# Enclosed layer-by-layer dipping robot

**Who and why**
- Research labs build thin films on glass by dipping a slide in polymer baths and rinses, hundreds of times. By hand this takes days and gathers dust.

**What it must do**
- Hold eight 100 mL beakers (body 50 mm diameter, 70 mm high, spout up to 35 mm from the centre), 1.2 kg filled. They are visited in a fixed order, round and round.
- Hold a 75 x 25 x 1 mm slide (sample up to 50 g), coat at least 30 mm of it, and spin it at up to 300 rpm in the bath.
- Dip at 50 mm/s.
- Replace a 100 mL rinse within 1 minute, doors shut.
- Blow the sample dry, and keep the chamber under filtered air. The filter is changed from outside.
- Run for hours unattended, and know its bath after a power cut.

**Limits**
- 900 mm wide, 650 mm deep, 1,350 mm high, doors shut; 55 kg.
- 230 V, 60 W at most, IEC C14 inlet; USB to the lab's computer.
- Nitrogen at 4 to 6 bar, rinse water and waste by 4 mm tube.
- Room at 15 to 30 °C. All eight beakers spilt (800 mL) must stay off the electrics and drain away.
- An open door or lost power stops the motion. Beakers stay where they are, and nothing restarts by itself.
- IEC 61010-1.

**Business**
- 20 a year.
- Parts and outside work: €4,500 each. No dedicated moulds or dies.

**Maker**
- A small instrument firm with a machine shop, printers, a router and an assembly bench. Local suppliers cast, mould, weld, cut and bend sheet, coat, and assemble boards; catalogue parts come in days.

The designer's answer:

**Eight baths and one slide**

The loads are small: 1.2 kg of beakers and a 50 g sample. The difficulty is order. The slide must be out of one beaker before the next arrives, thousands of times, above liquid.

I can move the slide or the baths. Eight beakers in a row at 60 mm pitch need 420 mm of travel, so a carriage and a lift would work above open baths and shed dirt into them. A round platform is only 228 mm across and keeps the lift underneath. I put eight 54 mm seats on a radius of 79 mm and bring the beakers up to a slide that only spins.

**One stroke that lifts and turns**

A motor and screw could lift the platform, but would need a guide and a seal through a wet deck. Nitrogen is already there for drying, and a stock ISO 6432 cylinder brings guide, seal and end cushions with it. At 25 mm bore and 2 bar it pushes 491 mm² x 0.2 N/mm² = 98 N, about 85 N after friction. Platform, rod and full beakers weigh about 25 N.

For turning, a second motor would either ride on the lift with flexing leads or drive through a spline. The cost aim decides against both. Eight 5 mm dowel pins stand out of the platform's rim, and a fixed PVC cam does the rest. As the platform rises, the cam's step pushes one pin aside and turns the platform 4°, which sets the next pin over a ramp. As it sinks, that pin runs down the ramp and turns the platform the other 41°. The ramp falls 71 mm over 90 mm, so 25 N of weight gives about 13 N sideways with a friction of 0.2: 1.5 N·m at 116 mm, far more than two small sealed bearings need. The price is that the platform only goes forwards, one seat per stroke. The brief's fixed order allows that.

The stroke follows. The holder stops 14 mm above the rim and grips 12 mm of the slide, so 49 mm of glass stands below the rim. The slide leaves its beaker at a lift of 101 mm, and the pin meets the ramp at 97 mm. The turn uses about 72 mm. With the 4 mm between the two, 49 + 4 + 72 makes 125 mm; a 125 mm cylinder would leave nothing for errors, so I take 150 mm.

The platform is two acrylic discs. The upper has the seats cut right through, and the lower is their floor and holds the pins. An acetal hub carries them on two 6902 bearings, 20 mm between centres, on a stainless spindle screwed to the piston rod. Four magnets under the hub pass three sensors under the deck. Each seat gives its own code when the platform is down, so a power cut loses no count.

**Spinning, rinsing, drying**

A 12 V gearmotor gives 0.05 N·m at 300 rpm. The immersed slide needs about 0.0005 N·m in water, taking a drag coefficient of 2 over 38 mm of depth. The motor hangs in an aluminium arm on a half-inch stainless rod. A dimple in the rod gives the arm its working height and angle, so it returns there after a slide change.

Two peristaltic pumps of 250 mL/min serve the seat two places before the slide, through tubes inside a PVC standpipe. Emptying and filling 100 mL takes 24 s each. The soft suction tip is still 14 mm inside its beaker when the turn begins. It sits 5 mm ahead of the beaker's centre, and the beaker moves about 11 mm before the rim drops clear, so it does not touch the glass. A jointed hose with a needle valve aims the drying gas.

**A deck that is a tray**

Cylinder, cam, stand and standpipe need one stiff datum, which a plastic deck cannot be. A 10 mm aluminium plate lies on two cross rails and carries them; the 5 mm ABS deck above it keeps liquid out. Cam, stand and standpipe are screwed through the deck to the plate, and the deck alone carries only the dryer and small fittings. Sealant joins the deck to its rails with a 4 mm bead. Eight spilt beakers make 800 mL over 560 x 510 mm, or 2.8 mm. A routed gutter leads to a drain at the rear.

**Cabinet, air and leads**

For 20 a year, a welded steel cabinet wants fixtures and paint, and 1.5 mm steel weighs 11.8 kg/m² against 6.3 for 6 mm ABS. I use 25 mm slotted aluminium profile, 16.6 m of it at 0.8 kg/m, or 13 kg. Its slots hold the fixed panels and windows without screws. Panels, windows and doors are laser-cut sheet, which needs no tool and asks only for flat shapes. Cam and platform discs are milled from sheet, hub, spindle and holder turned from bar, brackets and control box cut and bent.

The cartridge filter hangs outside on the left. A blower draws through it and presses the air down through 99 holes in the ceiling; it leaves by the gaps round the doors.

The control box is on the left too, outside the wet space. Its leads dip into a drip loop, and those for spinner, pumps and seat sensors then cross the base in clips behind the front cross rail. No lead moves with the platform. The door switches lie in series with a relay that feeds spinner, pumps and lift. When it drops, a valve at each cylinder port shuts the gas in; 25 N on 491 mm² needs only 0.5 bar to hold.

**Building it and getting back in**

The rails' end screws slide down the slots of the posts and are tightened through key holes. So floor with pumps and gas parts, base panels, lift plate and deck go in as finished layers. The cylinder comes next, through the front service opening, then platform, cam and stand. Windows, ceiling, blower and roof follow, then filter and doors, and the service panel closes it. The cylinder comes out the way it went in.

**Against the brief**

- Eight beakers, 1.2 kg: met, with 85 N against 25 N, if the spouts point inwards. A centred beaker's spout passes the cam by 2 mm, and a 50 mm body has just that much play in its seat. The seat disc has no mark for the spouts yet, and needs one.
- Slide, 30 mm coated: met, about 38 mm with 100 mL in the beaker. Small wafers need a slide as carrier.
- 50 g at 300 rpm: met, 0.0005 N·m for the slide in water against the motor's rated 0.05 N·m.
- 50 mm/s: to be tested; it is set at the throttles.
- Rinse in 1 minute: met, 48 s by pump rating. The suction tip dips into every bath that passes, so carry-over is to be tested.
- Drying and filtered air: provided, effect to be tested. Filter changed from outside: met.
- Hours unattended: to be tested. Knowing the bath after a power cut: met once the platform is down; a raised platform gives no code. The controller therefore stores the last code before each lift, in memory that outlasts the cut.
- Size: met, 788 x 591 x 1,221 mm over tie rods, hinges and hose tails, against 900 x 650 x 1,350 mm.
- 55 kg: to be weighed; I estimate 45 to 50 kg.
- 60 W: met by sum, 41 W of loads, or 48 W at 85 % supply efficiency.
- Inlet, USB and 4 mm tubes: met. Nitrogen at 4 to 6 bar: met; the filter-regulator takes up to 10 bar.
- Room temperature: met for the panels: over 15 K, 574 mm of ABS grows about 0.6 mm more than its frame, and has 1 mm of room. The warmth inside the control box is to be measured at 30 °C.
- Spill: to be tested with water. There is no leak sensor.
- Safe stop: to be tested. A spinner left to coast would run on behind an open door, so the door relay shorts the motor's terminals when it drops. The time to standstill must be measured. So must any sinking of the shut-in platform. The relay closes again with the door, so the controller must clear its outputs first, or motion could restart.
- IEC 61010-1: to be tested.
- 20 a year without moulds or dies: met for all that is machined, cut or bent. Profile and TPE strips are extruded, so a stock section must be confirmed for each.
- €4,500: not costed; the parts list must be priced before release. Cam, stock cylinder, sawn profile and laser-cut sheet serve it.

On a plain stand rod, a head clamped over 14 mm too low would meet a beaker. The push would be 98 - 25 = 73 N at up to 104 mm, or 127 MPa at the piston rod's thread root, before the lock nut's preload. Whether the rod stands that is open until its yield strength is known, and the glass may break. At over 101 - 97 = 4 mm too low, the slide would also still be in its beaker when the turn begins. So a stock clamp collar on the rod stops the arm 2 mm below its working height. It is set with a 2 mm gauge under the arm while that sits in its dimple. The head parks 8 mm above its working height, where its clamp screw meets plain rod.

One weak spot remains in the lift: a platform blocked during its turn. 82 N of downward thrust plus 25 N of weight at the pin's tip, 131.5 mm out, gives about 236 MPa at the same thread root. Soft 304 stainless yields at about 200 MPa, so the supplier must confirm a harder rod, with margin for the preload, or a regulator must cut the downward thrust. That then needs a test before release.

design.py (build123d, millimetres) builds the pieces and their assembly, and ends with product, the parts list, where each made piece names the folder of its shop programs. Part 1 of 4:

FILE: design.py
"""Enclosed layer-by-layer dipping robot: one cylinder lifts a platform of eight beaker seats to a spinning sample, and a fixed cam turns it on by one seat as it sinks."""

import math

from build123d import *


# Frame
WIDTH, DEPTH, PROFILE, PROFILE_CORNER = 610, 560, 25, 2
SLOT, LIP, SLOT_DEPTH, CAVITY, CAVITY_DEPTH, SLOT_FLOOR, CORE = 6.5, 2.2, 7.5, 13.8, 4.2, 7.2, 5
FOOT_H, POST_L = 13, 1205
FLOOR_RAIL, BEARER_RAIL, DECK_RAIL, CEILING_RAIL, ROOF_RAIL = LEVELS = (55.5, 367.5, 392.5, 964.5, 1205.5)
RAIL_L, SIDE_RAIL_L = WIDTH - 2 * PROFILE, DEPTH - 2 * PROFILE
POST_X, POST_Y = (WIDTH - PROFILE) / 2, (DEPTH - PROFILE) / 2
CROSS_RAIL_Y, KEY_HOLE, END_THREAD = 85, 5, 22
STRIP_W, STRIP_T, STRIP_GAP, BARB = 11.5, 1, 0.5, 0.4

# Panels and windows
PANEL_T, WINDOW_T, DECK_T, TUCK, PANEL_CORNER = 6, 5, 5, 7, 3
GLAZING_H = 4
BASE_H = BEARER_RAIL - FLOOR_RAIL - PROFILE
CHAMBER_H = CEILING_RAIL - DECK_RAIL - PROFILE
TOP_H = ROOF_RAIL - CEILING_RAIL - PROFILE
BASE_Z, CHAMBER_Z, TOP_Z = (FLOOR_RAIL + BEARER_RAIL) / 2, (DECK_RAIL + CEILING_RAIL) / 2, (CEILING_RAIL + ROOF_RAIL) / 2
SETTLE = 0.4  # an upright panel stands on the floor of its slot, with twice this above it to grow into
FLOOR_TOP = FLOOR_RAIL - SLOT / 2 + PANEL_T
LEFT_WALL = -POST_X - PANEL_T / 2
NOTCH_GAP, DECK_PLAY = 0.5, 0.7  # the deck grows more with warmth, and has so much more room all round
VENT_D, VENT_PITCH, VENT_COUNT = 10, 50, (11, 9)
LEAD_HOLE, LEAD_AT = 12, (-264, -239)  # way of the blower's and the door switches' leads to the slot of the front left post
BEAD, DECK_FLOAT = 4, 2  # the sealant round the deck, and the room of its holes round what the mechanism plate locates
DRAIN_AT, DRAIN_UNION_Z, DRAIN_D, DRAIN_BORE, DRAIN_THREAD, DRAIN_TAIL, DRAIN_HOSE_D = (60, 235), 220, 16, 8, 16, 16, 13  # behind the cam
# A gutter along the deck's rear edge falls from both corners to a sump, and the drain's flange is let in below the sump's floor
GUTTER_Y, GUTTER_L, GUTTER_W, GUTTER_DEPTH, GUTTER_FALL, SUMP_D, SUMP_DEPTH = 245, 550, 12, 0.4, 1.1, 30, 1.6
DRAIN_FLANGE_D, DRAIN_FLANGE_T, DRAIN_SEAT_D, DRAIN_SEAT_DEPTH = 26, 1.2, 26.4, 3
DRAIN_REACH, DRAIN_ELBOW_H = POST_Y - PANEL_T / 2 - DRAIN_AT[1], 10  # the elbow in the rear panel stands plumb under the drain
HATCH, HATCH_OPENING, HATCH_X, HATCH_SCREW = 230, 200, -160, 106  # over the blower
SERVICE_Y, SERVICE_SCREW_X, SERVICE_GAP = -279, 160, 0.5
BLOCK_L, BLOCK_W, BLOCK_H, BLOCK_OFFSET = 32, 15, 19, 16
BLOCK_FRONT = SERVICE_Y + PANEL_T + POST_Y
NAMEPLATE, NAMEPLATE_AT = (116, 52, 1.5), (156, 278.5)

# Doors
DOOR_W, DOOR_H, DOOR_T, DOOR_GAP = 276, 540, 6, 1
HINGE_X, HINGE_SPAN, HINGE_H, LEAF_W, LEAF_T, HINGE_SCREW_Z = 279, 386, 50, 22, 7, 14
HINGE_SCREW_X = POST_X - HINGE_X
HINGE_Y = -DEPTH / 2 - LEAF_T
HINGE_Z = (CHAMBER_Z - HINGE_SPAN / 2, CHAMBER_Z + HINGE_SPAN / 2)
PULL_X, PULL_CUTOUT, PULL_STUD_Z, PULL_FACE, PULL_GRIP, PULL_NUT = 51, (13, 48), 33, (19, 80, 7), (10, 56), (17, 11)
CATCH_H, STRIKE = 16, (9, 12, 1)
DOOR_SWITCH_X, DOOR_SWITCH_L, DOOR_MAGNET = 80, 30, (20, 5, 2)  # in the rail's slot and on each door's top edge

# Filter and blower
FILTER_D, FILTER_BORE, FILTER_L, FILTER_RING, PLEATS, DISC_T, TIE_ROD_Y, TIE_ROD_L = 190, 140, 163, 10, 80, 8, 50, 200
INLET_D, BLOWER_PLATE, BLOWER_SCREW = 80, 150, 59
FILTER_GASKET, RING_SQUEEZE, GASKET_SQUEEZE = 2.5, 1.5, 0.5
SPIGOT_PLAY, SPIGOT_Z = 1.5, (0, 147)  # a spigot at each end of the tie rods centres the cartridge

# Lift
STROKE, PLATE_T, PLATE_CORNER = 150, 10, 10
PLATE_Z = BEARER_RAIL + PROFILE / 2
DECK_TOP = PLATE_Z + PLATE_T + DECK_T
PLATE_OUTLINE = [(-55, 150), (160, 150), (160, 68), (55, 68), (55, -68), (142, -68), (142, -192), (76, -192), (-55, -102)]
PLATE_SCREW_X = (-38, 124)
PLATE_SCREWS = [(x, side * CROSS_RAIL_Y) for side in (1, -1) for x in PLATE_SCREW_X]
ROD_D, ROD_OUT, ROD_THREAD, ROD_PITCH, ROD_FLATS, NOSE_D, NOSE_PITCH, NOSE_L = 10, 50, 22, 1.25, 9, 22, 1.5, 22  # ISO 6432, bore 25
BARREL_D, BARREL_L, CAP_D, PISTON_D, PISTON_H, END_CAP, PORTS_Z = 27, 219.5, 32, 25, 20, 20, (-209, -12)
NOSE_SEAT, NOSE_LEAD = 22.1, 23
# The collar nut clamps the cylinder to the plate, metal on metal, and its flange squeezes a sponge gasket onto the deck
COLLAR_D, COLLAR_FLANGE_D, COLLAR_FLANGE_T, COLLAR_FLATS, COLLAR_GASKET, COLLAR_SQUEEZE = 28, 40, 6, 36, 2, 1
COLLAR_NECK = DECK_T + COLLAR_GASKET
PISTON_Z = PLATE_Z - BARREL_L + END_CAP
ROD_END = PLATE_Z + ROD_OUT
REED_Z = (PISTON_Z + PISTON_H / 2, PISTON_Z + PISTON_H / 2 + STROKE)
MAIN_PORT_Z, PILOT_PORT_Z = 11, 25  # on the holding valves
# Three sensors under the deck, one seat apart, read four magnets under the hub: each of the eight seats gives its own code
HOME_R, SENSOR_SEATS, MAGNET_SEATS = 27, (-1, 0, 1), (0, 1, 2, 4)
G18, G18_PITCH, G18_CORE, G18_THREAD, G18_DEPTH = 9.73, 0.907, 8.8, 7.5, 11  # ISO 228 G1/8

# Platform
PLATFORM_Z, PLATFORM_D, LOWER_T, UPPER_T = 439, 228, 12, 10
SEATS, SEAT_D, SEAT_R = 8, 54, 79
PITCH_ANGLE = 360 / SEATS
PIN_D, PIN_BORE, PIN_L, PIN_TIP_R, PLATFORM_SCREW_R = 5, 5.1, 32, 131.5, 38
PIN_Z = PLATFORM_Z + LOWER_T / 2
HUB_D, HUB_DROP, HUB_FLANGE_D, HUB_FLANGE_T, HUB_PILOT_D, HUB_PILOT_H, PILOT_PLAY, SKIRT_BORE, HUB_WAIST = 64, 38, 92, 8, 34, 7, 0.2, 43, 25
BEARING_BORE, BEARING_D, BEARING_W, WAIST_L = 15, 28, 7, 13  # 6902, stainless and sealed
SHOULDER_D, SHOULDER_H, SHOULDER_FLATS, SPINDLE_THREAD, SPINDLE_DRILL, SPINDLE_L, ROD_NUT_H = 18, 4, 16, 17, 20, 34.5, 5
CLIP_ROOT, CLIP_T, CLIP_GROOVE, END_PLAY = 14.3, 1, 1.1, 0.2  # DIN 471, 15 x 1
SPINDLE_Z = ROD_END - ROD_THREAD + 1 + ROD_NUT_H
BEARING_Z = (SPINDLE_Z + SHOULDER_H, SPINDLE_Z + SHOULDER_H + BEARING_W + WAIST_L)
CLIP_Z = BEARING_Z[1] + BEARING_W + END_PLAY
CLIP_GROOVE_Z = CLIP_Z + CLIP_T - CLIP_GROOVE - SPINDLE_Z
MAGNET_D, MAGNET_H, MAGNET_STUD = 8, 4.5, 7
HUB_PRESS = 0.08  # by which the hub's seats are smaller than the bearings; the waist between them holds the hub

# Index cam
CAM_Y, CAM_T, CAM_H, CAM_LEFT, CAM_RIGHT, CAM_STEP, CAM_STEP_Z, CAM_STEP_RADIUS = 116, 22, 231, -44.5, 45.3, 55, (149, 163), 6
RAMP_Z, GROOVE_RISE, GROOVE_DEPTH, REBATE_X = (146, 75), 10, 17, -35.5
CAM_HEEL = round(CAM_LEFT * (CAM_Y + GROOVE_DEPTH) / CAM_Y)  # the left flank runs along the pin, so that the ramp's tip has no level edge to carry it
CAM_SCREW_X, CAM_THREAD = 28, 18
NUDGE = 4  # degrees by which the step turns the rising platform


def polar(r, angle, about=(0, 0)):
    return about[0] + r * math.cos(math.radians(angle)), about[1] + r * math.sin(math.radians(angle))


HOME_SENSORS, HOME_MAGNETS = ([polar(HOME_R, PITCH_ANGLE * seat) for seat in seats] for seats in (SENSOR_SEATS, MAGNET_SEATS))

# Stand and spinner
STAND_AT, STAND_D, STAND_L, STAND_BORE = (109, -159), 12.7, 460, 12.75
FLANGE_D, FLANGE_T, BOSS_D, BOSS_H, FLANGE_SCREW_R, FLANGE_SET_Z = 54, 6, 24, 18, 20, 12
FLANGE_SCREWS = [polar(FLANGE_SCREW_R, angle) for angle in (-30, 90, 210)]
STATION = polar(SEAT_R, -PITCH_ANGLE - NUDGE)
ARM_REACH = round(math.dist(STAND_AT, STATION), 1)
ARM_SWING, ARM_RISE = 23, -8  # the head is parked beside and above its place of work, and turns and rises so far to reach it
WORK_ANGLE = math.degrees(math.atan2(STATION[1] - STAND_AT[1], STATION[0] - STAND_AT[0]))
ARM_ANGLE = WORK_ANGLE - ARM_SWING
ARM_Z, ARM_W, ARM_T, ARM_HEEL, ARM_TOE, PINCH_X, SLIT = 780, 32, 12, 18, 28, 20, 1.5
STOP_D, STOP_H, STOP_GAP = 28.6, 10.3, 2  # a collar on the rod stops the arm so far below its height of work
STOP_Z = ARM_Z + ARM_RISE - STOP_GAP - STOP_H
# Two dimples in the rod: the flange's set screw clocks it, and the arm's clamp screw finds the height and swing of work
DIMPLE_D, DIMPLE_DEPTH, DIMPLE_SEAT = 5.2, 1, 1.36
DIMPLES = [(-90, FLANGE_SET_Z), (WORK_ANGLE + 180, ARM_Z + ARM_RISE + ARM_T / 2 - DECK_TOP)]
MOTOR_D, MOTOR_L, MOTOR_Z, MOTOR_SHAFT_D, MOTOR_SHAFT_L, MOTOR_FLAT, MOTOR_LEAD_Z = 24, 66, 748, 4, 14, 1.5, 49
MOTOR_CAP_D, MOTOR_CAP_H, MOTOR_CAP_BORE, MOTOR_CAP_DEPTH, MOTOR_CAP_GRIP = 28, 19, 20, 15, 6
SHAFT_D, SHAFT_PLAY, SHAFT_L, SHAFT_Z, SHAFT_BORE, SHAFT_BORE_L, SHAFT_SET_Z = 12, 0.04, 38, 707, 4.02, 13, 33
HOLDER_D, HOLDER_H, HOLDER_Z, HOLDER_SET_Z = 50, 28, 693, 21
SLIDE_SLOT, SLIDE_T, SLIDE_SCREW_Z = (30, 3, 12), 1, 6  # for a 75 x 25 microscope slide
SLIDE_SLOT_X = (SLIDE_SLOT[1] - SLIDE_T) / 2  # the clamped slide lies on the axis
THUMB_SCREW_L, SPIN_ANGLE = 30, 60  # the thumb screw closes the slot with 4.5 to spare, and stands behind the holder
TIES_Z, MOTOR_TIE_Z = (502, 724), 802
SOCKET_AT, SOCKET_HOLE, SOCKET_SCREW, SOCKET_FLANGE = (168, -156), 17, 11, (29, 29, 2.5)
SOCKET_GASKET, SOCKET_SQUEEZE = 0.8, 0.2
SOCKET_Z = DECK_TOP + SOCKET_GASKET

# Standpipe: half-inch schedule 80
PIPE_D, PIPE_WALL, PIPE_Z, PIPE_REACH, PIPE_ANGLE, CEMENT_GAP = 21.3, 3.7, 759, 96, 44, 0.1
OUTLET_AT = polar(SEAT_R, PITCH_ANGLE - NUDGE)
PIPE_AT = polar(PIPE_REACH, PIPE_ANGLE, OUTLET_AT)
ELBOW_D, ELBOW_R, ELBOW_LEG = 29, 15, 40
FOOT_D, PIPE_FOOT_H, PIPE_FOOT_DEPTH, PIPE_FOOT_BORE = 28, 62, 30, 14
# The foot's O-ring lies outside its screws and their holes in the deck, and each head has a sealing washer
PIPE_FLANGE_D, CORD, FOOT_RING, FOOT_RECESS, SCREW_SEAL_T, TUBE_WAY = 62, 2, 52, 1.5, 1, 16
RISER_Z = DECK_TOP + PIPE_FOOT_H - PIPE_FOOT_DEPTH
RISER_L, CROSS_PIPE_L = PIPE_Z - ELBOW_R - RISER_Z, PIPE_REACH - 2 * ELBOW_R
OUTLET_H, OUTLET_NECK_D, OUTLET_NECK_H, LANCE_D, LANCE_BORE, LANCE_OFFSET = 27, 20, 8, 6, 4, 5
# The outlet pulls out of its elbow; the tubes are drawn through the pipe and pushed onto its two barbs
OUTLET_SPIGOT, OUTLET_RING, SEAL_ROOT, SEAL_GROOVE, SEAL_Z, LANCE_SOCKET, BARB_THREAD, BARB_H, BARB_BORE = 12, 18, 18.2, 2.7, 6, 15, 8, 9.5, 2
OUTLET_Z = PIPE_Z - ELBOW_LEG
LANCE_TOP = OUTLET_Z - OUTLET_H - OUTLET_NECK_H + LANCE_SOCKET
SUCTION_L, FILL_L, TIP_D, TIP_BORE, TIP_L, TIP_Z = 80, 28, 8, 5.5, 38, 604

# Dryer
VALVE_AT, VALVE_BRACKET, VALVE_T, VALVE_Z, VALVE_FOOT_HOLES = (230, -180), (50, 107, 54), 3, 66, (18, 43)
VALVE_L, GAS_UNION_AT, STAR_Z, STAR_SET_Z = 56, (267, -150), 15, 4
HOSE_PITCH, HOSE_D, HOSE_BALL, HOSE_BORE = 14, 15.5, 11, 5.6
HOSE_PATH = [(0, 12, 0), (0, 25, 5), (-7, 45, 23), (-19, 49, 48), (-27, 42, 74), (-40, 26, 110), (-59, 11, 144), (-86, -2, 173), (-110, -3, 187), (-136, 3, 191), (-148, 10, 189), (-158, 23, 185)]

# Pumps and gas parts in the base, facing the service panel; the cylinder comes out between their brackets
SHEET_T, BRACKET_Y, FOOT_HOLE = 2, -140, 25
GAS_X, GAS_BRACKET, PUMP_X, PUMP_BRACKET = -150, (240, 230, 40), 150, (200, 150, 40)
FOOT_HOLE_X, EAR_X, PORT_DROP = 80, 25, 24
FILTER_REGULATOR_AT, MANIFOLD_AT, DUMP_VALVE_AT, LIFT_VALVE_AT, REGULATOR_AT, DRYER_VALVE_AT = (-78, 215), (62, 186), (80, 135), (80, 78), (5, 115), (5, 55)
GAS_GROMMET_AT = (-22, 158)
MANIFOLD, MANIFOLD_BORE, MANIFOLD_BORE_Y, MANIFOLD_BORE_L, MANIFOLD_PORTS, MANIFOLD_SCREW = (100, 32, 25), 7, 5, 82, (-28, -4, 24), (42, -10)
PUMPS_AT, PUMP_EAR_X, PUMP_HOLE = [(-48, 100), (48, 100)], 35, 38
TRAY, TRAY_WALL, TRAY_CORNER, TRAY_Y = (200, 100, 30), 1.5, 10, -197
CLIPS_X, CLIP_BORE, TRUNK_Y, LOOP_Z = (-120, 60, 235), 14, -62, 165  # the leads dip to a drip loop, and cross the base behind the front cross rail
UNIONS_AT, UNION_HOLE = [(-262, 310), (92, 260), (208, 260)], 12.5  # gas, rinse water and waste

# Control box; x runs to its front, y up, z away from the cabinet
BOX_L, BOX_H, BOX_D, BOX_T, BOX_LIP, BOX_Z, BOX_GAP, FACE_T = 406, 205, 76.5, 1.5, 18, 208.5, 0.2, 1
EDGE_BREAK = 0.3  # on the cut edges that a hand meets
COVER_SCREWS = [(x, y) for x in (-193, 193) for y in (-75, 75)] + [(0, -92.5), (0, 92.5)]
BOX_SCREWS = [(x, y) for x in (-165, 60) for y in (-72, 72)]
LAMPS_Y, LAMP_Z, LAMP_HOLE, BEZEL_D = (83.5, 63.5, 43.5, 23.5, 3.5, -28.5), 16.6, 6, 7.5
KNOB_AT, POT_HOLE, SWITCH_AT, SNAP_HOLE = (17.5, 58), 10.5, (-65.5, 53), 19
FACE_WINDOW = 20.5  # lets the switch's barbs pass
INLET_AT, INLET_HOLE, USB_AT = (-40, 42), (31, 27), (45, 42)
GROMMET_AT, GROMMET_HOLE, GROMMET_BORE, EARTH_AT, COVER_EARTH_AT = (20, 20), 28, 22, (-168, -45), (-140, 70)
CLINCH_HOLE, STANDOFF_HOLE, STANDOFF_H = 5.4, 4.2, 12
SUPPLY_AT, SUPPLY, SUPPLY_SCREW = (-70, -20), (129, 97, 30), (59, 43)
TERMINALS, TERMINAL_PITCH, TERMINAL_Z, TERMINAL_DEPTH = ("live", "neutral", "earth", "bond", "minus", "plus", "spare"), 9.5, 17, 10
SWITCH_DEPTH, INLET_DEPTH, BOOT_T, BOOT_LAP, BOOT_ROOM, BOOT_NECK, BOOT_STRETCH = 25, 24, 1.5, 12, 16, 4, 1.06  # boots cover the mains terminals of both
# P-clips on standoffs keep the live wires along the bottom of the box, and the USB and 24 V leads above the supply
P_CLIP_BORE, P_CLIP_W, P_CLIP_T, P_CLIP_REACH = 6, 10, 1, 10
MAINS_Y, MAINS_CLIPS_X, LOW_Y, LOW_CLIPS_X, LOW_X, LOW_CLIP_Y = -88, (-118, -48, 22, 92), 42, (-105, -10), 50, -5

# Controller board
BOARD_AT, BOARD, BOARD_CORNER = (138, 15), (120, 150, 1.6), 3
BOARD_HOLES = [(x, y) for x in (-54, 38) for y in (-68, 60)]
LAMP_X = 56
OUTPUTS = {name: (-53, -35 + 12 * k) for k, name in enumerate(("blower", "dryer", "empty", "spinner", "fill", "lower", "raise"))}
INPUTS = {name: (-41 + 11.5 * k, 68) for k, name in enumerate(("down", "up", "home1", "home2", "home3", "pressure"))}
POWER_PLUG, POT_PLUG, USB_PLUG, DOOR_PLUG, DUMP_PLUG = (-53, -53), (28, 68), (20, -10), (-13, -40), (-53, 49)

TUBE_D, LEAD_D, LEAD_PITCH, MAINS_D, COUNTERSINK = 4, 3, 4.2, 3, 11.2
PITCH = {3: 0.5, 4: 0.7, 5: 0.8, 6: 1}
CLEAR = {3: 3.6, 4: 4.5, 5: 5.5, 6: 6.6}
X, Y, Z = Vector(1, 0, 0), Vector(0, 1, 0), Vector(0, 0, 1)
UP, CUT, SIDES = (Align.CENTER, Align.CENTER, Align.MIN), Mode.SUBTRACT, (-1, 1)


# Features that many pieces share

def at(origin, z=Z, x=None):
    """A place whose own z points along z."""
    return Location(Plane(origin, x_dir=x or (Y if abs(Vector(z).X) > 0.9 else X), z_dir=z))


def square(x, y):
    return [(i * x, j * y) for i in (-1, 1) for j in (-1, 1)]


def drum(d, z0, z1, centre=(0, 0), mode=Mode.ADD):
    with Locations((*centre, z0)):
        Cylinder(d / 2, z1 - z0, align=UP, mode=mode)


def block(xs, ys, zs, mode=Mode.ADD):
    with Locations((xs[0], ys[0], zs[0])):
        Box(xs[1] - xs[0], ys[1] - ys[0], zs[1] - zs[0], align=Align.MIN, mode=mode)


def outline(points, plane=Plane.XY):
    with BuildSketch(plane) as sketch:
        with BuildLine():
            Polyline(points, close=True)
        make_face()
    return sketch.sketch


def turned(points, mode=Mode.ADD):
    """Revolves a half section of (radius, z) points."""
    revolve(outline(points, Plane.XZ), Axis.Z, mode=mode)


def hexagon(flats, z0, z1):
    extrude(outline([polar(flats / math.sqrt(3), 60 * k) for k in range(6)], Plane.XY.offset(z0)), z1 - z0, dir=Z)


def drilled(d, depth):
    """A blind hole down from the current places, with the drill's point."""
    drum(d, -depth, 0, mode=CUT)
    with Locations(at((0, 0, -depth), -Z)):
        Cone(d / 2, 0, 0.3 * d, align=UP, mode=CUT)


def tapped(m, depth):
    drum(m, -depth, 0, mode=CUT)
    drilled(m - PITCH[m], depth + 3 * PITCH[m])


def push_in(*places):
    """The sleeve of a push-in fitting for 4 mm tube."""
    with Locations(*places):
        drum(10, -2, 10)
        drum(TUBE_D, 2, 10, mode=CUT)


# Frame

def slot_outline():
    face = PROFILE / 2
    half = [(SLOT / 2, face), (SLOT / 2, face - LIP), (CAVITY / 2, face - LIP), (CAVITY / 2, face - CAVITY_DEPTH), (SLOT_FLOOR / 2, face - SLOT_DEPTH)]
    return half + [(-x, y) for x, y in reversed(half)]


def profile_section():
    with BuildSketch() as section:
        RectangleRounded(PROFILE, PROFILE, PROFILE_CORNER)
        Circle(CORE / 2, mode=CUT)
        with PolarLocations(0, 4):
            Polygon(*reversed(slot_outline()), align=None, mode=CUT)
    return section.sketch


def make_post():
    with BuildPart() as post:
        extrude(profile_section(), POST_L)
        drum(6, 0, END_THREAD, mode=CUT)
        with Locations(*[at((0, 0, level - FOOT_H), way) for level in LEVELS for way in (X, Y)]):
            Hole(KEY_HOLE / 2)
    return post.part


def rail(length, holes=(), d=KEY_HOLE, way=X):
    with BuildPart() as part:
        extrude(profile_section(), length / 2, both=True)
        with Locations(at((0, 0, length / 2)), at((0, 0, -length / 2), -Z)):
            drum(6, -END_THREAD, 0, mode=CUT)
        for z in holes:
            with Locations(at((0, 0, z), way)):
                Hole(d / 2)
    return part.part


def make_rail():
    return rail(RAIL_L)


def make_side_rail():
    return rail(SIDE_RAIL_L)


def make_bearer_rail():
    return rail(SIDE_RAIL_L, (-CROSS_RAIL_Y, CROSS_RAIL_Y))


CROSS_RAIL_HOLES = [side * x for x in PLATE_SCREW_X for side in SIDES]


def make_cross_rail():  # its holes place the mechanism plate, whichever way round it lies
    return rail(RAIL_L, CROSS_RAIL_HOLES, CLEAR[5], Y)


STRIP_HALF = [(STRIP_W / 2 - 0.4, STRIP_T), (STRIP_W / 2, 0), (SLOT / 2, 0), (SLOT / 2, -LIP), (SLOT / 2 + BARB, -LIP), (SLOT / 2 - 0.2, -4), (SLOT / 2 - 1.1, -4), (SLOT / 2 - 1.1, 0)]
STRIP_SECTION = [(-x, y) for x, y in STRIP_HALF] + STRIP_HALF[::-1]
WEDGE = SLOT - WINDOW_T
GLAZING_SECTION = [(0, -4.5), (1, -4.5), (WEDGE + BARB, -LIP), (WEDGE, -LIP), (WEDGE, 0), (5, 0), (5, 1), (1, GLAZING_H), (0, GLAZING_H)]
POST_RUNS = [(FOOT_H, HINGE_Z[0] - HINGE_H / 2), (HINGE_Z[0] + HINGE_H / 2, HINGE_Z[1] - HINGE_H / 2), (HINGE_Z[1] + HINGE_H / 2, FOOT_H + POST_L)]
STRIP_L = {"post": POST_L, "rail": RAIL_L, "side": SIDE_RAIL_L, **{name: z1 - z0 for name, (z0, z1) in zip(("lower", "middle", "upper"), POST_RUNS)}}
GLAZING_L = {"upright": CHAMBER_H, "rear": RAIL_L - 2 * GLAZING_H, "side": SIDE_RAIL_L - 2 * GLAZING_H}


def strip(section, run):
    with BuildPart() as part:
        extrude(outline(section), run / 2 - STRIP_GAP, both=True)
    return part.part


def make_post_strip():
    return strip(STRIP_SECTION, STRIP_L["post"])


def make_rail_strip():
    return strip(STRIP_SECTION, STRIP_L["rail"])


def make_side_strip():
    return strip(STRIP_SECTION, STRIP_L["side"])


def make_lower_strip():
    return strip(STRIP_SECTION, STRIP_L["lower"])


def make_middle_strip():
    return strip(STRIP_SECTION, STRIP_L["middle"])


def make_upper_strip():
    return strip(STRIP_SECTION, STRIP_L["upper"])


def make_upright_glazing_strip():
    return strip(GLAZING_SECTION, GLAZING_L["upright"])


def make_rear_glazing_strip():
    return strip(GLAZING_SECTION, GLAZING_L["rear"])


def make_side_glazing_strip():
    return strip(GLAZING_SECTION, GLAZING_L["side"])


def make_post_cap():
    with BuildPart() as cap:
        with BuildSketch():
            RectangleRounded(PROFILE, PROFILE, PROFILE_CORNER)
        extrude(amount=3)
        chamfer(cap.edges().group_by(Axis.Z)[-1], 1)
        turned([(0, 0), (CORE / 2 + 0.04, 0), (CORE / 2 + 0.04, -8), (CORE / 2 - 0.5, -9), (0, -9)])
    return cap.part


def make_foot():
    with BuildPart() as foot:
        drum(32, 0, 8)
        fillet(foot.edges().filter_by(GeomType.CIRCLE), 3)
        turned([(0, 8), (12, 8), (6, 10), (0, 10)])
        hexagon(12, 10, FOOT_H)
        drum(6, FOOT_H, FOOT_H + 16)
    return foot.part


def make_slot_nut():
    half = [(3, -0.6), (3, -LIP), (6.2, -LIP), (6.2, -CAVITY_DEPTH), (4.6, -6)]
    with BuildPart() as part:
        extrude(outline(half + [(-x, z) for x, z in reversed(half)], Plane.XZ), 7, both=True)
        Hole(2.5)
    return part.part


def make_cable_clip():
    reach = CROSS_RAIL_Y + TRUNK_Y - PROFILE / 2
    with BuildPart() as clip:
        extrude(outline(STRIP_SECTION), 5, both=True)
        block((-3, 3), (STRIP_T, reach), (-5, 5))
        drum(CLIP_BORE + 3, -5, 5, (0, reach))
        drum(CLIP_BORE, -5, 5, (0, reach), CUT)
    return clip.part


# Panels

def sheet(size, thickness, holes=(), corner=PANEL_CORNER):
    """A flat rectangle with holes given as (diameter, places)."""
    with BuildPart() as part:
        with BuildSketch():
            RectangleRounded(*size, corner)
            for d, places in holes:
                with Locations(*places):
                    Circle(d / 2, mode=CUT)
        extrude(amount=thickness)
    return part.part


def wall(width, height, holes=(), thickness=PANEL_T):
    """An upright panel that is tucked into the slots round its opening."""
    return sheet((width + 2 * TUCK, height + 2 * (SLOT_DEPTH - SETTLE)), thickness, holes, TUCK)


def shelf(holes=(), thickness=PANEL_T, play=0):
    """A level panel, notched for the posts."""
    with BuildPart() as part:
        with BuildSketch():
            Rectangle(RAIL_L + 2 * (TUCK - play), SIDE_RAIL_L + 2 * (TUCK - play))
            with Locations(*square(POST_X, POST_Y)):
                RectangleRounded(*[PROFILE + 2 * (NOTCH_GAP + play)] * 2, PROFILE_CORNER, mode=CUT)
            for d, places in holes:
                with Locations(*places):
                    Circle(d / 2, mode=CUT)
        extrude(amount=thickness)
    return part.part


def moved(places, dx, dy):
    return [(x + dx, y + dy) for x, y in places]


BRACKET_SCREWS = [(x + side * FOOT_HOLE_X, BRACKET_Y + FOOT_HOLE) for x in (GAS_X, PUMP_X) for side in (-1, 1)]
CAM_SCREWS = [(side * CAM_SCREW_X, CAM_Y + CAM_T / 2) for side in (-1, 1)]
STAND_SCREWS = moved(FLANGE_SCREWS, *STAND_AT)
SOCKET_SCREWS = moved(square(SOCKET_SCREW, SOCKET_SCREW), *SOCKET_AT)
VALVE_SCREWS = [(VALVE_AT[0], VALVE_AT[1] + y) for y in VALVE_FOOT_HOLES]
PIPE_SCREWS = moved(FLANGE_SCREWS, *PIPE_AT)
PLATFORM_SCREWS = [polar(PLATFORM_SCREW_R, 90 * k) for k in range(4)]
SERVICE_SCREWS = square(SERVICE_SCREW_X, BASE_H / 2 - BLOCK_H / 2)
HATCH_SCREWS = moved(square(HATCH_SCREW, HATCH_SCREW), HATCH_X, 0)
TIE_RODS = [(-TIE_ROD_Y, 0), (TIE_ROD_Y, 0)]


def make_floor():
    return shelf([(CLEAR[4], BRACKET_SCREWS)])


def gutter():
    end = GUTTER_L / 2
    with BuildPart() as part:
        extrude(outline([(-end, 0), (-end, -GUTTER_DEPTH), (DRAIN_AT[0], -GUTTER_DEPTH - GUTTER_FALL), (end, -GUTTER_DEPTH), (end, 0)], Plane.XZ), GUTTER_W, both=True)
        with BuildSketch():
            SlotOverall(GUTTER_L, GUTTER_W)
        extrude(amount=-DECK_T, mode=Mode.INTERSECT)
    return part.part


def make_deck():
    located = [(COLLAR_D, [(0, 0)]), (CLEAR[5], CAM_SCREWS), (CLEAR[4], STAND_SCREWS + PIPE_SCREWS)]
    with BuildPart() as deck:
        add(shelf([*[(d + DECK_FLOAT, places) for d, places in located], (CLEAR[4], VALVE_SCREWS), (CLEAR[3], SOCKET_SCREWS), (SOCKET_HOLE, [SOCKET_AT]),
                   (TUBE_WAY, [PIPE_AT]), (UNION_HOLE, [GAS_UNION_AT, LEAD_AT]), (DRAIN_D + 0.5, [DRAIN_AT])], DECK_T, DECK_PLAY))
        with Locations((0, GUTTER_Y, DECK_T)):
            add(gutter(), mode=CUT)
        drum(SUMP_D, DECK_T - SUMP_DEPTH, DECK_T, DRAIN_AT, CUT)
        drum(DRAIN_SEAT_D, DECK_T - DRAIN_SEAT_DEPTH, DECK_T, DRAIN_AT, CUT)
    return deck.part


# A clear bead seals the deck to its four rails, which makes a drained tray of it
# The rim is weighted onto the slots' lower lips while the bead cures, so the deck falls 0.75 from the mechanism plate to its rim and the gutter; it is drawn flat
# Cam, stand, valve bracket, union, gland and drain are bedded in the same sealant, which also fills their screw holes; that film is left out
def make_deck_sealant():
    with BuildPart() as bead:
        Box(RAIL_L, SIDE_RAIL_L, BEAD, align=UP)
        with BuildSketch():
            Rectangle(RAIL_L - 2 * BEAD, SIDE_RAIL_L - 2 * BEAD)
        with BuildSketch(Plane.XY.offset(BEAD)):
            Rectangle(RAIL_L - 1, SIDE_RAIL_L - 1)
        loft(mode=CUT)
    return bead.part


def hose_tail():
    with BuildPart() as tail:
        turned([(0, 0), (5, 0), (5, DRAIN_TAIL - 5), (5.5, DRAIN_TAIL - 5), (4.6, DRAIN_TAIL), (0, DRAIN_TAIL)])
    return tail.part


def make_drain():
    with BuildPart() as drain:
        turned([(0, -DRAIN_THREAD), (DRAIN_D / 2, -DRAIN_THREAD), (DRAIN_D / 2, 0), (DRAIN_FLANGE_D / 2, 0), (DRAIN_FLANGE_D / 2, DRAIN_FLANGE_T), (0, DRAIN_FLANGE_T)])
        with Locations(at((0, 0, -DRAIN_THREAD), -Z)):
            add(hose_tail())
        with Locations((0, 0, DRAIN_FLANGE_T)):
            CounterSinkHole(DRAIN_BORE / 2, DRAIN_D / 2, counter_sink_angle=90)
    return drain.part


def make_drain_union():
    with BuildPart() as union:
        hexagon(22, 0, 5)
        drum(DRAIN_D, -DRAIN_THREAD, 0)
        drum(DRAIN_D, 5, DRAIN_REACH + DRAIN_D / 2)
        with Locations(at((0, 0, DRAIN_REACH), Y)):
            drum(DRAIN_HOSE_D, 0, DRAIN_ELBOW_H)
        with Locations(at((0, DRAIN_ELBOW_H, DRAIN_REACH), Y), at((0, 0, -DRAIN_THREAD), -Z)):
            add(hose_tail())
        drum(DRAIN_BORE, -DRAIN_THREAD - DRAIN_TAIL, DRAIN_REACH + DRAIN_BORE / 2 + 1, mode=CUT)
        with Locations(at((0, 0, DRAIN_REACH), Y)):
            drum(DRAIN_BORE - 0.5, 0, DRAIN_ELBOW_H + DRAIN_TAIL, mode=CUT)
    return union.part


def make_deck_gland():
    with BuildPart() as gland:
        drum(LEAD_HOLE, -12, 7)
        hexagon(15, 0, 3.5)
        turned([(0, 5.5), (8.3, 5.5), (8.3, 16), (6, 21), (0, 21)])
        Hole(LEAD_D + 0.3)
    return gland.part


def make_ceiling():  # spreads the filtered air
    vents = [tuple(place.position)[:2] for place in GridLocations(VENT_PITCH, VENT_PITCH, *VENT_COUNT).local_locations]
    return shelf([(VENT_D, vents), (LEAD_HOLE, [LEAD_AT])])


def make_roof():
    with BuildPart() as roof:
        add(shelf([(3, HATCH_SCREWS)]))
        with BuildSketch(), Locations((HATCH_X, 0)):
            RectangleRounded(HATCH_OPENING, HATCH_OPENING, 20)
        extrude(amount=PANEL_T, mode=CUT)
    return roof.part


def make_hatch():
    return sheet((HATCH, HATCH), PANEL_T, [(CLEAR[3], square(HATCH_SCREW, HATCH_SCREW))])


def make_top_wall():
    return wall(RAIL_L, TOP_H)


def make_top_side_wall():
    return wall(SIDE_RAIL_L, TOP_H)


def make_filter_wall():
    return wall(SIDE_RAIL_L, TOP_H, [(INLET_D, [(0, SETTLE)]), (CLEAR[6], moved(TIE_RODS, 0, SETTLE))])


def make_right_panel():
    return wall(SIDE_RAIL_L, BASE_H)


def make_left_panel():
    rise = BOX_Z - BASE_Z + SETTLE
    return wall(SIDE_RAIL_L, BASE_H, [(CLEAR[4], moved(BOX_SCREWS, 0, rise)), (GROMMET_HOLE, moved([GROMMET_AT], 0, rise))])


def make_rear_panel():
    return wall(RAIL_L, BASE_H, [(UNION_HOLE, moved(UNIONS_AT, 0, SETTLE - BASE_Z)), (DRAIN_D + 0.5, [(DRAIN_AT[0], DRAIN_UNION_Z + SETTLE - BASE_Z)])])


def make_service_panel():
    return sheet((RAIL_L - 2 * SERVICE_GAP, BASE_H - 2 * SERVICE_GAP), PANEL_T, [(CLEAR[5], SERVICE_SCREWS)], 1)


def make_panel_block():
    with BuildPart() as part:
        block((BLOCK_OFFSET / 2 - BLOCK_L / 2, BLOCK_OFFSET / 2 + BLOCK_L / 2), (BLOCK_FRONT, BLOCK_FRONT + BLOCK_W), (0, BLOCK_H))
        Hole(CLEAR[5] / 2)
        with Locations(at((BLOCK_OFFSET, 0, BLOCK_H / 2), Y)):
            Hole(5 / 2)
    return part.part


def make_nameplate():
    return sheet(NAMEPLATE[:2], NAMEPLATE[2], corner=1)


def make_side_window():
    return wall(SIDE_RAIL_L, CHAMBER_H, thickness=WINDOW_T)


def make_rear_window():
    return wall(RAIL_L, CHAMBER_H, thickness=WINDOW_T)


# Doors: the left one is described, and the right one is the same turned over

DOOR_X = DOOR_GAP + DOOR_W / 2
DOOR_SCREWS = [(HINGE_SCREW_X - HINGE_X, z - CHAMBER_Z + side * HINGE_SCREW_Z) for z in HINGE_Z for side in (-1, 1)]


def make_door():
    with BuildPart() as door:
        with BuildSketch():
            RectangleRounded(DOOR_W, DOOR_H, 1)
            with Locations(*moved(DOOR_SCREWS, DOOR_X, 0)):
                Circle(CLEAR[5] / 2, mode=CUT)
            with Locations((DOOR_X - PULL_X, 0)):
                RectangleRounded(*PULL_CUTOUT, 2, mode=CUT)
                with Locations((0, -PULL_STUD_Z), (0, PULL_STUD_Z)):
                    Circle(CLEAR[4] / 2, mode=CUT)
        extrude(amount=DOOR_T)
    return door.part


def leaf_blank(side):
    """One leaf of the hinge with the whole knuckle, whose axis is z."""
    with BuildPart() as leaf:
        block(sorted((0, side * LEAF_W)), (0, LEAF_T), (-HINGE_H / 2, HINGE_H / 2))
        fillet(leaf.edges().filter_by(Axis.Y).group_by(Axis.X)[-(side > 0)], 11)
        fillet([e for e in leaf.edges().group_by(Axis.Y)[0] if abs(e.center().X) > 1], 1.5)
        drum(2 * LEAF_T, -HINGE_H / 2, HINGE_H / 2)
    return leaf.part


def make_post_leaf():
    with BuildPart() as leaf:
        add(leaf_blank(-1))
        drum(2 * LEAF_T + 0.4, -12.1, 12.1, mode=CUT)
        drum(4, -13, 13)
        with Locations(*[at((-HINGE_SCREW_X, 0, side * HINGE_SCREW_Z), -Y) for side in (-1, 1)]):
            drum(CLEAR[5], -LEAF_T, 0, mode=CUT)
            drum(COUNTERSINK, -0.5, 0, mode=CUT)
            with Locations(at((0, 0, -0.5), -Z)):
                Cone(5.6, 2.5, 3.1, align=UP, mode=CUT)
    return leaf.part


def make_door_leaf():
    with BuildPart() as leaf:
        add(leaf_blank(1))
        drum(2 * LEAF_T + 0.4, 12, HINGE_H, mode=CUT)
        drum(2 * LEAF_T + 0.4, -HINGE_H, -12, mode=CUT)
        Hole(2.05)
        with Locations(*[at((HINGE_SCREW_X, LEAF_T, side * HINGE_SCREW_Z), Y) for side in (-1, 1)]):
            drum(5, -6, 0, mode=CUT)
    return leaf.part


def make_door_pull():
    w, h = PULL_CUTOUT[0] - 0.4, PULL_CUTOUT[1] - 0.4
    with BuildPart() as pull:
        with BuildSketch():
            RectangleRounded(*PULL_FACE[:2], 2)
        extrude(amount=PULL_FACE[2])
        chamfer(pull.edges().group_by(Axis.Z)[-1], 1)
        with BuildSketch():
            RectangleRounded(w, h, 2)
        extrude(amount=-26)
        for side in (-1, 1):
            extrude(outline([(side * h / 2, -12), (side * h / 2, -26), (side * (h / 2 - 9), -26)], Plane.YZ), w, both=True, mode=CUT)
            drum(4, -DOOR_T - 7, 0, (0, side * PULL_STUD_Z))
        with BuildSketch(Plane.XY.offset(PULL_FACE[2])):
            RectangleRounded(*PULL_GRIP, 1.5)
            RectangleRounded(PULL_GRIP[0] - 1.6, PULL_GRIP[1] - 1.6, 0.7, mode=CUT)
        extrude(amount=-3, mode=CUT)
    return pull.part


def make_catch():
    front = DOOR_T + STRIKE[2] - PROFILE / 2
    with BuildPart() as catch:
        block((-10, 10), (front, front + 28), (-CATCH_H, 0))
        block((-10, 10), (-3.1, 3.1), (0, 0.5))
        Hole(CLEAR[5] / 2)
        drum(9, -CATCH_H, -10, mode=CUT)
    return catch.part


def make_strike():
    return sheet(STRIKE[:2], STRIKE[2], corner=1)


def make_door_switch():  # slides into the slot, and its own grub screw clamps it against the lips
    half = [(3.1, 0), (3.1, -LIP), (5, -LIP), (5, -CAVITY_DEPTH), (3.1, -SLOT_DEPTH)]
    with BuildPart() as switch:
        extrude(outline(half + [(-x, z) for x, z in reversed(half)], Plane.XZ), DOOR_SWITCH_L / 2, both=True)
    return switch.part


def make_door_magnet():
    return sheet(DOOR_MAGNET[:2], DOOR_MAGNET[2], corner=0.3)


# Filter and blower

def make_filter_pleats():
    tips = [polar(r, 360 / PLEATS * (k + shift)) for k in range(PLEATS) for r, shift in ((FILTER_D / 2 - 1, -0.1), (FILTER_D / 2 - 1, 0.1), (FILTER_BORE / 2 + 3, 0.5))]
    with BuildPart() as pleats:
        extrude(outline(tips, Plane.XY.offset(FILTER_RING)), FILTER_L - FILTER_RING - FILTER_GASKET, dir=Z)
        Hole(FILTER_BORE / 2)
    return pleats.part


def make_filter_ring():
    with BuildPart() as ring:
        drum(FILTER_D + 2, -RING_SQUEEZE, FILTER_RING)
        fillet(ring.edges().sort_by(Axis.Z)[-1], 1.5)
        Hole(FILTER_BORE / 2)
    return ring.part


def make_filter_gasket():
    return ring(FILTER_BORE, FILTER_D - 2, FILTER_GASKET + GASKET_SQUEEZE)


def make_filter_disc():
    with BuildPart() as disc:
        with BuildSketch():
            Circle(FILTER_D / 2)
            with Locations(*TIE_RODS):
                Circle(CLEAR[6] / 2, mode=CUT)
        extrude(amount=DISC_T)
    return disc.part


def make_filter_spigot():
    with BuildPart() as spigot:
        with BuildSketch():
            Circle((FILTER_BORE - SPIGOT_PLAY) / 2)
            Circle(INLET_D / 2, mode=CUT)
            with Locations(*TIE_RODS):
                Circle(CLEAR[6] / 2, mode=CUT)
        extrude(amount=PANEL_T)
    return spigot.part


def make_blower_plate():
    return sheet((BLOWER_PLATE, BLOWER_PLATE), DISC_T, [(INLET_D, [(0, 0)]), (6, TIE_RODS), (4, square(BLOWER_SCREW, BLOWER_SCREW))], 6)


def make_blower():
    with BuildPart() as blower:
        add(sheet((135, 135), 4, [(CLEAR[4], square(BLOWER_SCREW, BLOWER_SCREW))], 8))
        drum(132, 4, 38)
        block((0, 67.5), (-8, 52), (4, 38))
        drum(126, 3, 35, mode=CUT)
        block((0, 67.5), (-5, 49), (6, 35), CUT)
        drum(INLET_D, 0, 4, mode=CUT)
        drum(44, 10, 35)
        drum(104, 31, 34)
        with Locations((0, 0, 6)), PolarLocations(44, 12):
            Box(18, 1.5, 25, rotation=(0, 0, 35), align=UP)
    return blower.part


# Lift

def make_mechanism_plate():
    with BuildPart() as plate:
        with BuildSketch() as sketch:
            Polygon(*reversed(PLATE_OUTLINE), align=None)
            fillet(sketch.vertices(), PLATE_CORNER)
        extrude(amount=PLATE_T)
        with Locations(at((0, 0, 0), -Z)):
            CounterSinkHole(NOSE_SEAT / 2, NOSE_LEAD / 2, counter_sink_angle=90)
        for d, places in ((4, STAND_SCREWS + PIPE_SCREWS), (5, PLATE_SCREWS), (CLEAR[5], CAM_SCREWS), (6, HOME_SENSORS), (TUBE_WAY, [PIPE_AT])):
            with Locations(*places):
                Hole(d / 2)
    return plate.part


def make_collar_nut():
    neck, flange, top = COLLAR_D / 2, COLLAR_FLANGE_D / 2, COLLAR_NECK + COLLAR_FLANGE_T
    with BuildPart() as collar:
        turned([(0, 0), (neck - 0.5, 0), (neck, 0.5), (neck, COLLAR_NECK), (flange, COLLAR_NECK), (flange, top - 0.5), (flange - 0.5, top), (0, top)])
        Hole(NOSE_D / 2)
        for side in SIDES:
            block((-flange, flange), sorted((side * COLLAR_FLATS / 2, side * flange)), (0, top), CUT)
    return collar.part


def ring(bore, d, length, lead=0):
    with BuildPart() as part:
        drum(d, 0, length)
        if lead:
            chamfer(part.edges().filter_by(GeomType.CIRCLE), lead)
        Hole(bore / 2)
    return part.part


def make_collar_gasket():
    return ring(COLLAR_D, COLLAR_FLATS + 2, COLLAR_GASKET + COLLAR_SQUEEZE)


def o_ring(bore):
    with BuildPart() as seal:
        Torus((bore + CORD) / 2, CORD / 2)
    return seal.part


def make_cylinder_barrel():
    with BuildPart() as barrel:
        drum(BARREL_D, -BARREL_L, 0)
        drum(CAP_D, -END_CAP, 0)
        drum(NOSE_D, 0, NOSE_L)
        drum(PISTON_D, END_CAP - BARREL_L, END_CAP - BARREL_L + PISTON_H + STROKE, mode=CUT)
        drum(ROD_D + 0.06, -BARREL_L / 2, NOSE_L, mode=CUT)
        for z, r in zip(PORTS_Z, (BARREL_D / 2, CAP_D / 2)):
            with Locations(at((-r, 0, z), -X)):
                drum(15, -1.5, 0, mode=CUT)
                drum(G18, -8.5, 0, mode=CUT)
    return barrel.part


def make_piston_rod():
    with BuildPart() as part:
        drum(ROD_D, 0, ROD_END - PISTON_Z)
        chamfer(part.edges().sort_by(Axis.Z)[-1], 0.8)
        drum(PISTON_D - 0.1, 0, PISTON_H)
        flats = ROD_END - ROD_THREAD - PISTON_Z
        for side in SIDES:
            block((-ROD_D, ROD_D), sorted((side * ROD_FLATS / 2, side * ROD_D)), (flats - 5, flats), CUT)
    return part.part


def make_holding_valve():
    with BuildPart() as valve:
        drum(G18, -6, 0)
        hexagon(12, 0, 4)
        drum(13, 4, PILOT_PORT_Z + 7)
        drum(6, PILOT_PORT_Z + 7, PILOT_PORT_Z + 11)  # hand release
        with Locations(at((0, 0, MAIN_PORT_Z), Y)):  # throttle
            drum(4, 0, 14)
            drum(9, 14, 19)
        push_in(*[at((6, 0, z), X) for z in (MAIN_PORT_Z, PILOT_PORT_Z)])
    return valve.part


def make_reed_switch():
    with BuildPart() as reed:
        drum(BARREL_D + 2, -4, 4)
        block((0, BARREL_D / 2 + 8), (-4, 4), (-4, 4))
        block((0, BARREL_D / 2 + 6), (-2.5, 2.5), (-12, 12))
        Hole(BARREL_D / 2)
    return reed.part


def make_home_sensor():
    with BuildPart() as sensor:
        drum(6, -36, 0)
    return sensor.part

# Platform and index

def make_spindle():
    with BuildPart() as spindle:
        turned([(0, 0), (SHOULDER_D / 2, 0), (SHOULDER_D / 2, SHOULDER_H), (BEARING_BORE / 2, SHOULDER_H), (BEARING_BORE / 2, SPINDLE_L - 0.5), (BEARING_BORE / 2 - 0.5, SPINDLE_L), (0, SPINDLE_L)])
        with Locations(at((0, 0, 0), -Z)):
            drum(ROD_D, -SPINDLE_THREAD, 0, mode=CUT)
            drilled(ROD_D - ROD_PITCH, SPINDLE_DRILL)
        root, groove = CLIP_ROOT / 2, CLIP_GROOVE_Z
        turned([(root, groove), (BEARING_BORE, groove), (BEARING_BORE, groove + CLIP_GROOVE), (root, groove + CLIP_GROOVE)], CUT)
        with Locations((0, SHOULDER_FLATS / 2 + 2, 0), (0, -SHOULDER_FLATS / 2 - 2, 0)):
            Box(SHOULDER_D, 4, SHOULDER_H, align=UP, mode=CUT)
    return spindle.part


def make_bearing_inner():
    return ring(BEARING_BORE, 19.2, BEARING_W)


def make_bearing_outer():
    return ring(19.3, BEARING_D, BEARING_W, 0.3)


def make_circlip():
    with BuildPart() as clip:
        with BuildSketch():
            with Locations((-0.4, 0)):
                Circle(CLIP_ROOT / 2 + 1.8)
            with Locations((CLIP_ROOT / 2 + 1.4, -2.4), (CLIP_ROOT / 2 + 1.4, 2.4)):
                Circle(1.9)
                Circle(0.85, mode=CUT)
            Circle(CLIP_ROOT / 2, mode=CUT)
            Rectangle(CLIP_ROOT, 1.4, align=(Align.MIN, Align.CENTER), mode=CUT)
        extrude(amount=CLIP_T)
    return clip.part


def make_hub():
    low, high = (z - PLATFORM_Z for z in BEARING_Z)
    pilot, seat = (HUB_PILOT_D - PILOT_PLAY) / 2, (BEARING_D - HUB_PRESS) / 2
    with BuildPart() as hub:
        turned([(SKIRT_BORE / 2, -HUB_DROP), (HUB_D / 2, -HUB_DROP), (HUB_D / 2, -HUB_FLANGE_T), (HUB_FLANGE_D / 2, -HUB_FLANGE_T), (HUB_FLANGE_D / 2, 0), (pilot, 0),
                (pilot, HUB_PILOT_H - 0.5), (pilot - 0.5, HUB_PILOT_H), (seat + 0.5, HUB_PILOT_H), (seat, HUB_PILOT_H - 0.5), (seat, high), (HUB_WAIST / 2, high),
                (HUB_WAIST / 2, low + BEARING_W), (seat, low + BEARING_W), (seat, low), (seat + 0.5, low - 0.5), (SKIRT_BORE / 2, low - 0.5)])
        with Locations(*PLATFORM_SCREWS):
            Hole(4 / 2)
        with Locations(*[at((*place, -HUB_DROP), -Z) for place in HOME_MAGNETS]):
            tapped(3, MAGNET_STUD + 1)
    return hub.part


def make_magnet():
    with BuildPart() as magnet:
        drum(MAGNET_D, -MAGNET_H, 0)
        chamfer(magnet.edges().filter_by(GeomType.CIRCLE), 0.2)
        drum(3, 0, MAGNET_STUD)
    return magnet.part


PIN_ANGLES = [PITCH_ANGLE * (k + 0.5) for k in range(SEATS)]
PIN_SEAT = PLATFORM_D / 2 - PIN_TIP_R + PIN_L


def make_platform_disc():
    with BuildPart() as disc:
        with BuildSketch():
            Circle(PLATFORM_D / 2)
            Circle(HUB_PILOT_D / 2, mode=CUT)
            with Locations(*PLATFORM_SCREWS):
                Circle(CLEAR[4] / 2, mode=CUT)
        extrude(amount=LOWER_T)
        with PolarLocations(PLATFORM_D / 2, SEATS, PIN_ANGLES[0]), Locations(at((0, 0, LOWER_T / 2), X)):
            drilled(PIN_BORE, PIN_SEAT)
    return disc.part


def make_seat_disc():
    with BuildPart() as disc:
        with BuildSketch():
            Circle(PLATFORM_D / 2)
            with PolarLocations(SEAT_R, SEATS):
                Circle(SEAT_D / 2, mode=CUT)
            with Locations(*PLATFORM_SCREWS):
                Circle(CLEAR[4] / 2, mode=CUT)
        extrude(amount=UPPER_T)
    return disc.part


def make_index_pin():
    with BuildPart() as pin:
        drum(PIN_D, 0, PIN_L)
        chamfer(pin.edges().filter_by(GeomType.CIRCLE), 0.5)
    return pin.part


def ramp(x):
    """The height of the face that the sinking pin slides down."""
    return RAMP_Z[0] + (RAMP_Z[1] - RAMP_Z[0]) * (x - CAM_LEFT) / (CAM_RIGHT - CAM_LEFT)


def make_index_cam():
    with BuildPart() as cam:
        with BuildSketch() as face:
            Polygon((CAM_HEEL, 0), (CAM_RIGHT, 0), (CAM_RIGHT, CAM_STEP_Z[0]), (CAM_STEP, CAM_STEP_Z[1]), (CAM_STEP, CAM_H), (CAM_HEEL, CAM_H), align=None)
            fillet([v for v in face.vertices() if 0 < v.Y < CAM_H], CAM_STEP_RADIUS)
        extrude(amount=-CAM_T)
        with BuildSketch():
            Polygon((CAM_HEEL, ramp(CAM_HEEL)), (CAM_RIGHT, RAMP_Z[1]), (CAM_RIGHT, RAMP_Z[1] + GROOVE_RISE), (REBATE_X, ramp(REBATE_X) + GROOVE_RISE), (REBATE_X, CAM_H), (CAM_HEEL, CAM_H), align=None)
        extrude(amount=-GROOVE_DEPTH, mode=CUT)
        extrude(outline([(CAM_LEFT, 0), (CAM_HEEL, 0), (CAM_HEEL, -GROOVE_DEPTH)], Plane.XZ), CAM_H, dir=Y, mode=CUT)
        with Locations(*[at((side * CAM_SCREW_X, 0, -CAM_T / 2), -Y) for side in (-1, 1)]):
            tapped(5, CAM_THREAD)
    return cam.part


# Stand and spinner

def make_stand_flange():
    with BuildPart() as flange:
        turned([(0, 0), (FLANGE_D / 2, 0), (FLANGE_D / 2, FLANGE_T - 1), (FLANGE_D / 2 - 1, FLANGE_T), (BOSS_D / 2, FLANGE_T), (BOSS_D / 2, BOSS_H - 1), (BOSS_D / 2 - 1, BOSS_H), (0, BOSS_H)])
        Hole(STAND_BORE / 2)
        with Locations(*FLANGE_SCREWS):
            Hole(CLEAR[4] / 2)
        with Locations(at((0, 0, FLANGE_SET_Z), -Y)):
            drum(5, 0, BOSS_D, mode=CUT)
    return flange.part


def make_stand_rod():
    with BuildPart() as part:
        drum(STAND_D, 0, STAND_L)
        chamfer(part.edges().filter_by(GeomType.CIRCLE), 0.5)
        with Locations(*[Rot(0, 0, angle) * at((STAND_D / 2, 0, z), X) for angle, z in DIMPLES]):
            drilled(DIMPLE_D, DIMPLE_DEPTH)
    return part.part


def make_stop_collar():
    with BuildPart() as collar:
        add(ring(STAND_D, STOP_D, STOP_H, 0.5))
        block((0, STOP_D), (-SLIT / 2, SLIT / 2), (0, STOP_H), CUT)
    return collar.part


def make_arm():
    with BuildPart() as arm:
        block((-ARM_HEEL, ARM_REACH + ARM_TOE), (-ARM_W / 2, ARM_W / 2), (0, ARM_T))
        Hole(STAND_BORE / 2)
        with Locations((ARM_REACH, 0)):
            Hole(MOTOR_D / 2)
        block((ARM_REACH, ARM_REACH + ARM_TOE), (-SLIT / 2, SLIT / 2), (0, ARM_T), CUT)
        with Locations(at((0, 0, ARM_T / 2), -X)):
            drum(5, 0, ARM_HEEL, mode=CUT)
        with Locations(at((ARM_REACH + PINCH_X, 0, ARM_T / 2), -Y)):
            Hole(4 / 2)
            drum(CLEAR[4], 0, ARM_W, mode=CUT)
    return arm.part


def make_spinner_motor():
    with BuildPart() as motor:
        drum(MOTOR_D, 0, MOTOR_L)
        chamfer(motor.edges().filter_by(GeomType.CIRCLE), 0.8)
        for z in (2.5, 23):  # the seams at both ends of the gearbox
            turned([(MOTOR_D / 2 - 0.6, z), (MOTOR_D / 2, z), (MOTOR_D / 2, z + 2.5), (MOTOR_D / 2 - 0.6, z + 2.5)], CUT)
        drum(10, -2, 0)
        drum(MOTOR_SHAFT_D + 0.04, -2, 12, mode=CUT)
        with Locations(at((0, 0, MOTOR_LEAD_Z), X)):
            drum(7, 0, MOTOR_D / 2 + 4)
    return motor.part


def make_motor_shaft():
    with BuildPart() as shaft:
        drum(MOTOR_SHAFT_D, -MOTOR_SHAFT_L, 12)
        block((MOTOR_FLAT, MOTOR_SHAFT_D), (-2, 2), (-MOTOR_SHAFT_L, -4), CUT)
    return shaft.part


def make_motor_cap():
    grip = (MOTOR_D + CEMENT_GAP) / 2
    with BuildPart() as cap:
        turned([(0, MOTOR_CAP_DEPTH), (MOTOR_CAP_BORE / 2, MOTOR_CAP_DEPTH), (MOTOR_CAP_BORE / 2, MOTOR_CAP_GRIP), (grip, MOTOR_CAP_GRIP), (grip, 0.4), (grip + 0.4, 0),
                (MOTOR_CAP_D / 2, 0), (MOTOR_CAP_D / 2, MOTOR_CAP_H - 2), (MOTOR_CAP_D / 2 - 2, MOTOR_CAP_H), (0, MOTOR_CAP_H)])
    return cap.part


def make_spinner_shaft():
    with BuildPart() as shaft:
        drum(SHAFT_D - SHAFT_PLAY, 0, SHAFT_L)
        chamfer(shaft.edges().filter_by(GeomType.CIRCLE), 0.5)
        with Locations((0, 0, SHAFT_L)):
            drilled(SHAFT_BORE, SHAFT_BORE_L)
        with Locations(at((0, 0, SHAFT_SET_Z), X)):
            drum(3, 0, SHAFT_D, mode=CUT)
    return shaft.part


def make_sample_holder():
    with BuildPart() as holder:
        drum(HOLDER_D, 0, HOLDER_H)
        chamfer(holder.edges().filter_by(GeomType.CIRCLE), 1)
        drum(SHAFT_D, SHAFT_Z - HOLDER_Z, HOLDER_H, mode=CUT)
        with BuildSketch(), Locations((SLIDE_SLOT_X, 0)):
            SlotOverall(*SLIDE_SLOT[:2], rotation=90)
        extrude(amount=SLIDE_SLOT[2], mode=CUT)
        with Locations(at((0, 0, HOLDER_SET_Z), X), at((0, 0, SLIDE_SCREW_Z), X)):
            drum(4, 0, HOLDER_D, mode=CUT)
    return holder.part


def cable_tie(d, stretch):
    with BuildPart() as tie:
        with BuildSketch(), Locations((stretch / 2, 0)):
            for size, mode in ((d + 2, Mode.ADD), (d, CUT)):
                if stretch:
                    SlotCenterToCenter(stretch, size, mode=mode)
                else:
                    Circle(size / 2, mode=mode)
        extrude(amount=2.5)
        block((-2, 2), (d / 2 + 0.5, d / 2 + 4), (0, 3.5))
    return tie.part


def make_cable_tie():
    return cable_tie(STAND_D, LEAD_D + 0.5)


def make_motor_tie():
    return cable_tie(MOTOR_D, 0)


def make_socket_gasket():
    return sheet(SOCKET_FLANGE[:2], SOCKET_GASKET + SOCKET_SQUEEZE, [(CLEAR[3], square(SOCKET_SCREW, SOCKET_SCREW)), (SOCKET_HOLE, [(0, 0)])], 2)


def make_deck_socket():
    with BuildPart() as socket:
        add(sheet(SOCKET_FLANGE[:2], SOCKET_FLANGE[2], [(CLEAR[3], square(SOCKET_SCREW, SOCKET_SCREW))], 2))
        drum(SOCKET_HOLE - 0.4, -16, 14)
        drum(12, 6, 14, mode=CUT)
    return socket.part


def make_motor_plug():
    with BuildPart() as plug:
        turned([(SOCKET_HOLE / 2 - 0.2, 5), (12, 5), (13, 6), (13, 18), (11, 20), (11, 27), (12, 28), (12, 39), (8.5, 48), (8.5, 60), (LEAD_D / 2, 60), (LEAD_D / 2, 50), (0, 50), (0, 14), (SOCKET_HOLE / 2 - 0.2, 14)])
        block((-12.5, -4), (-4, 4), (51, 59))
        block((4, 12.5), (-4, 4), (51, 59))
    return plug.part
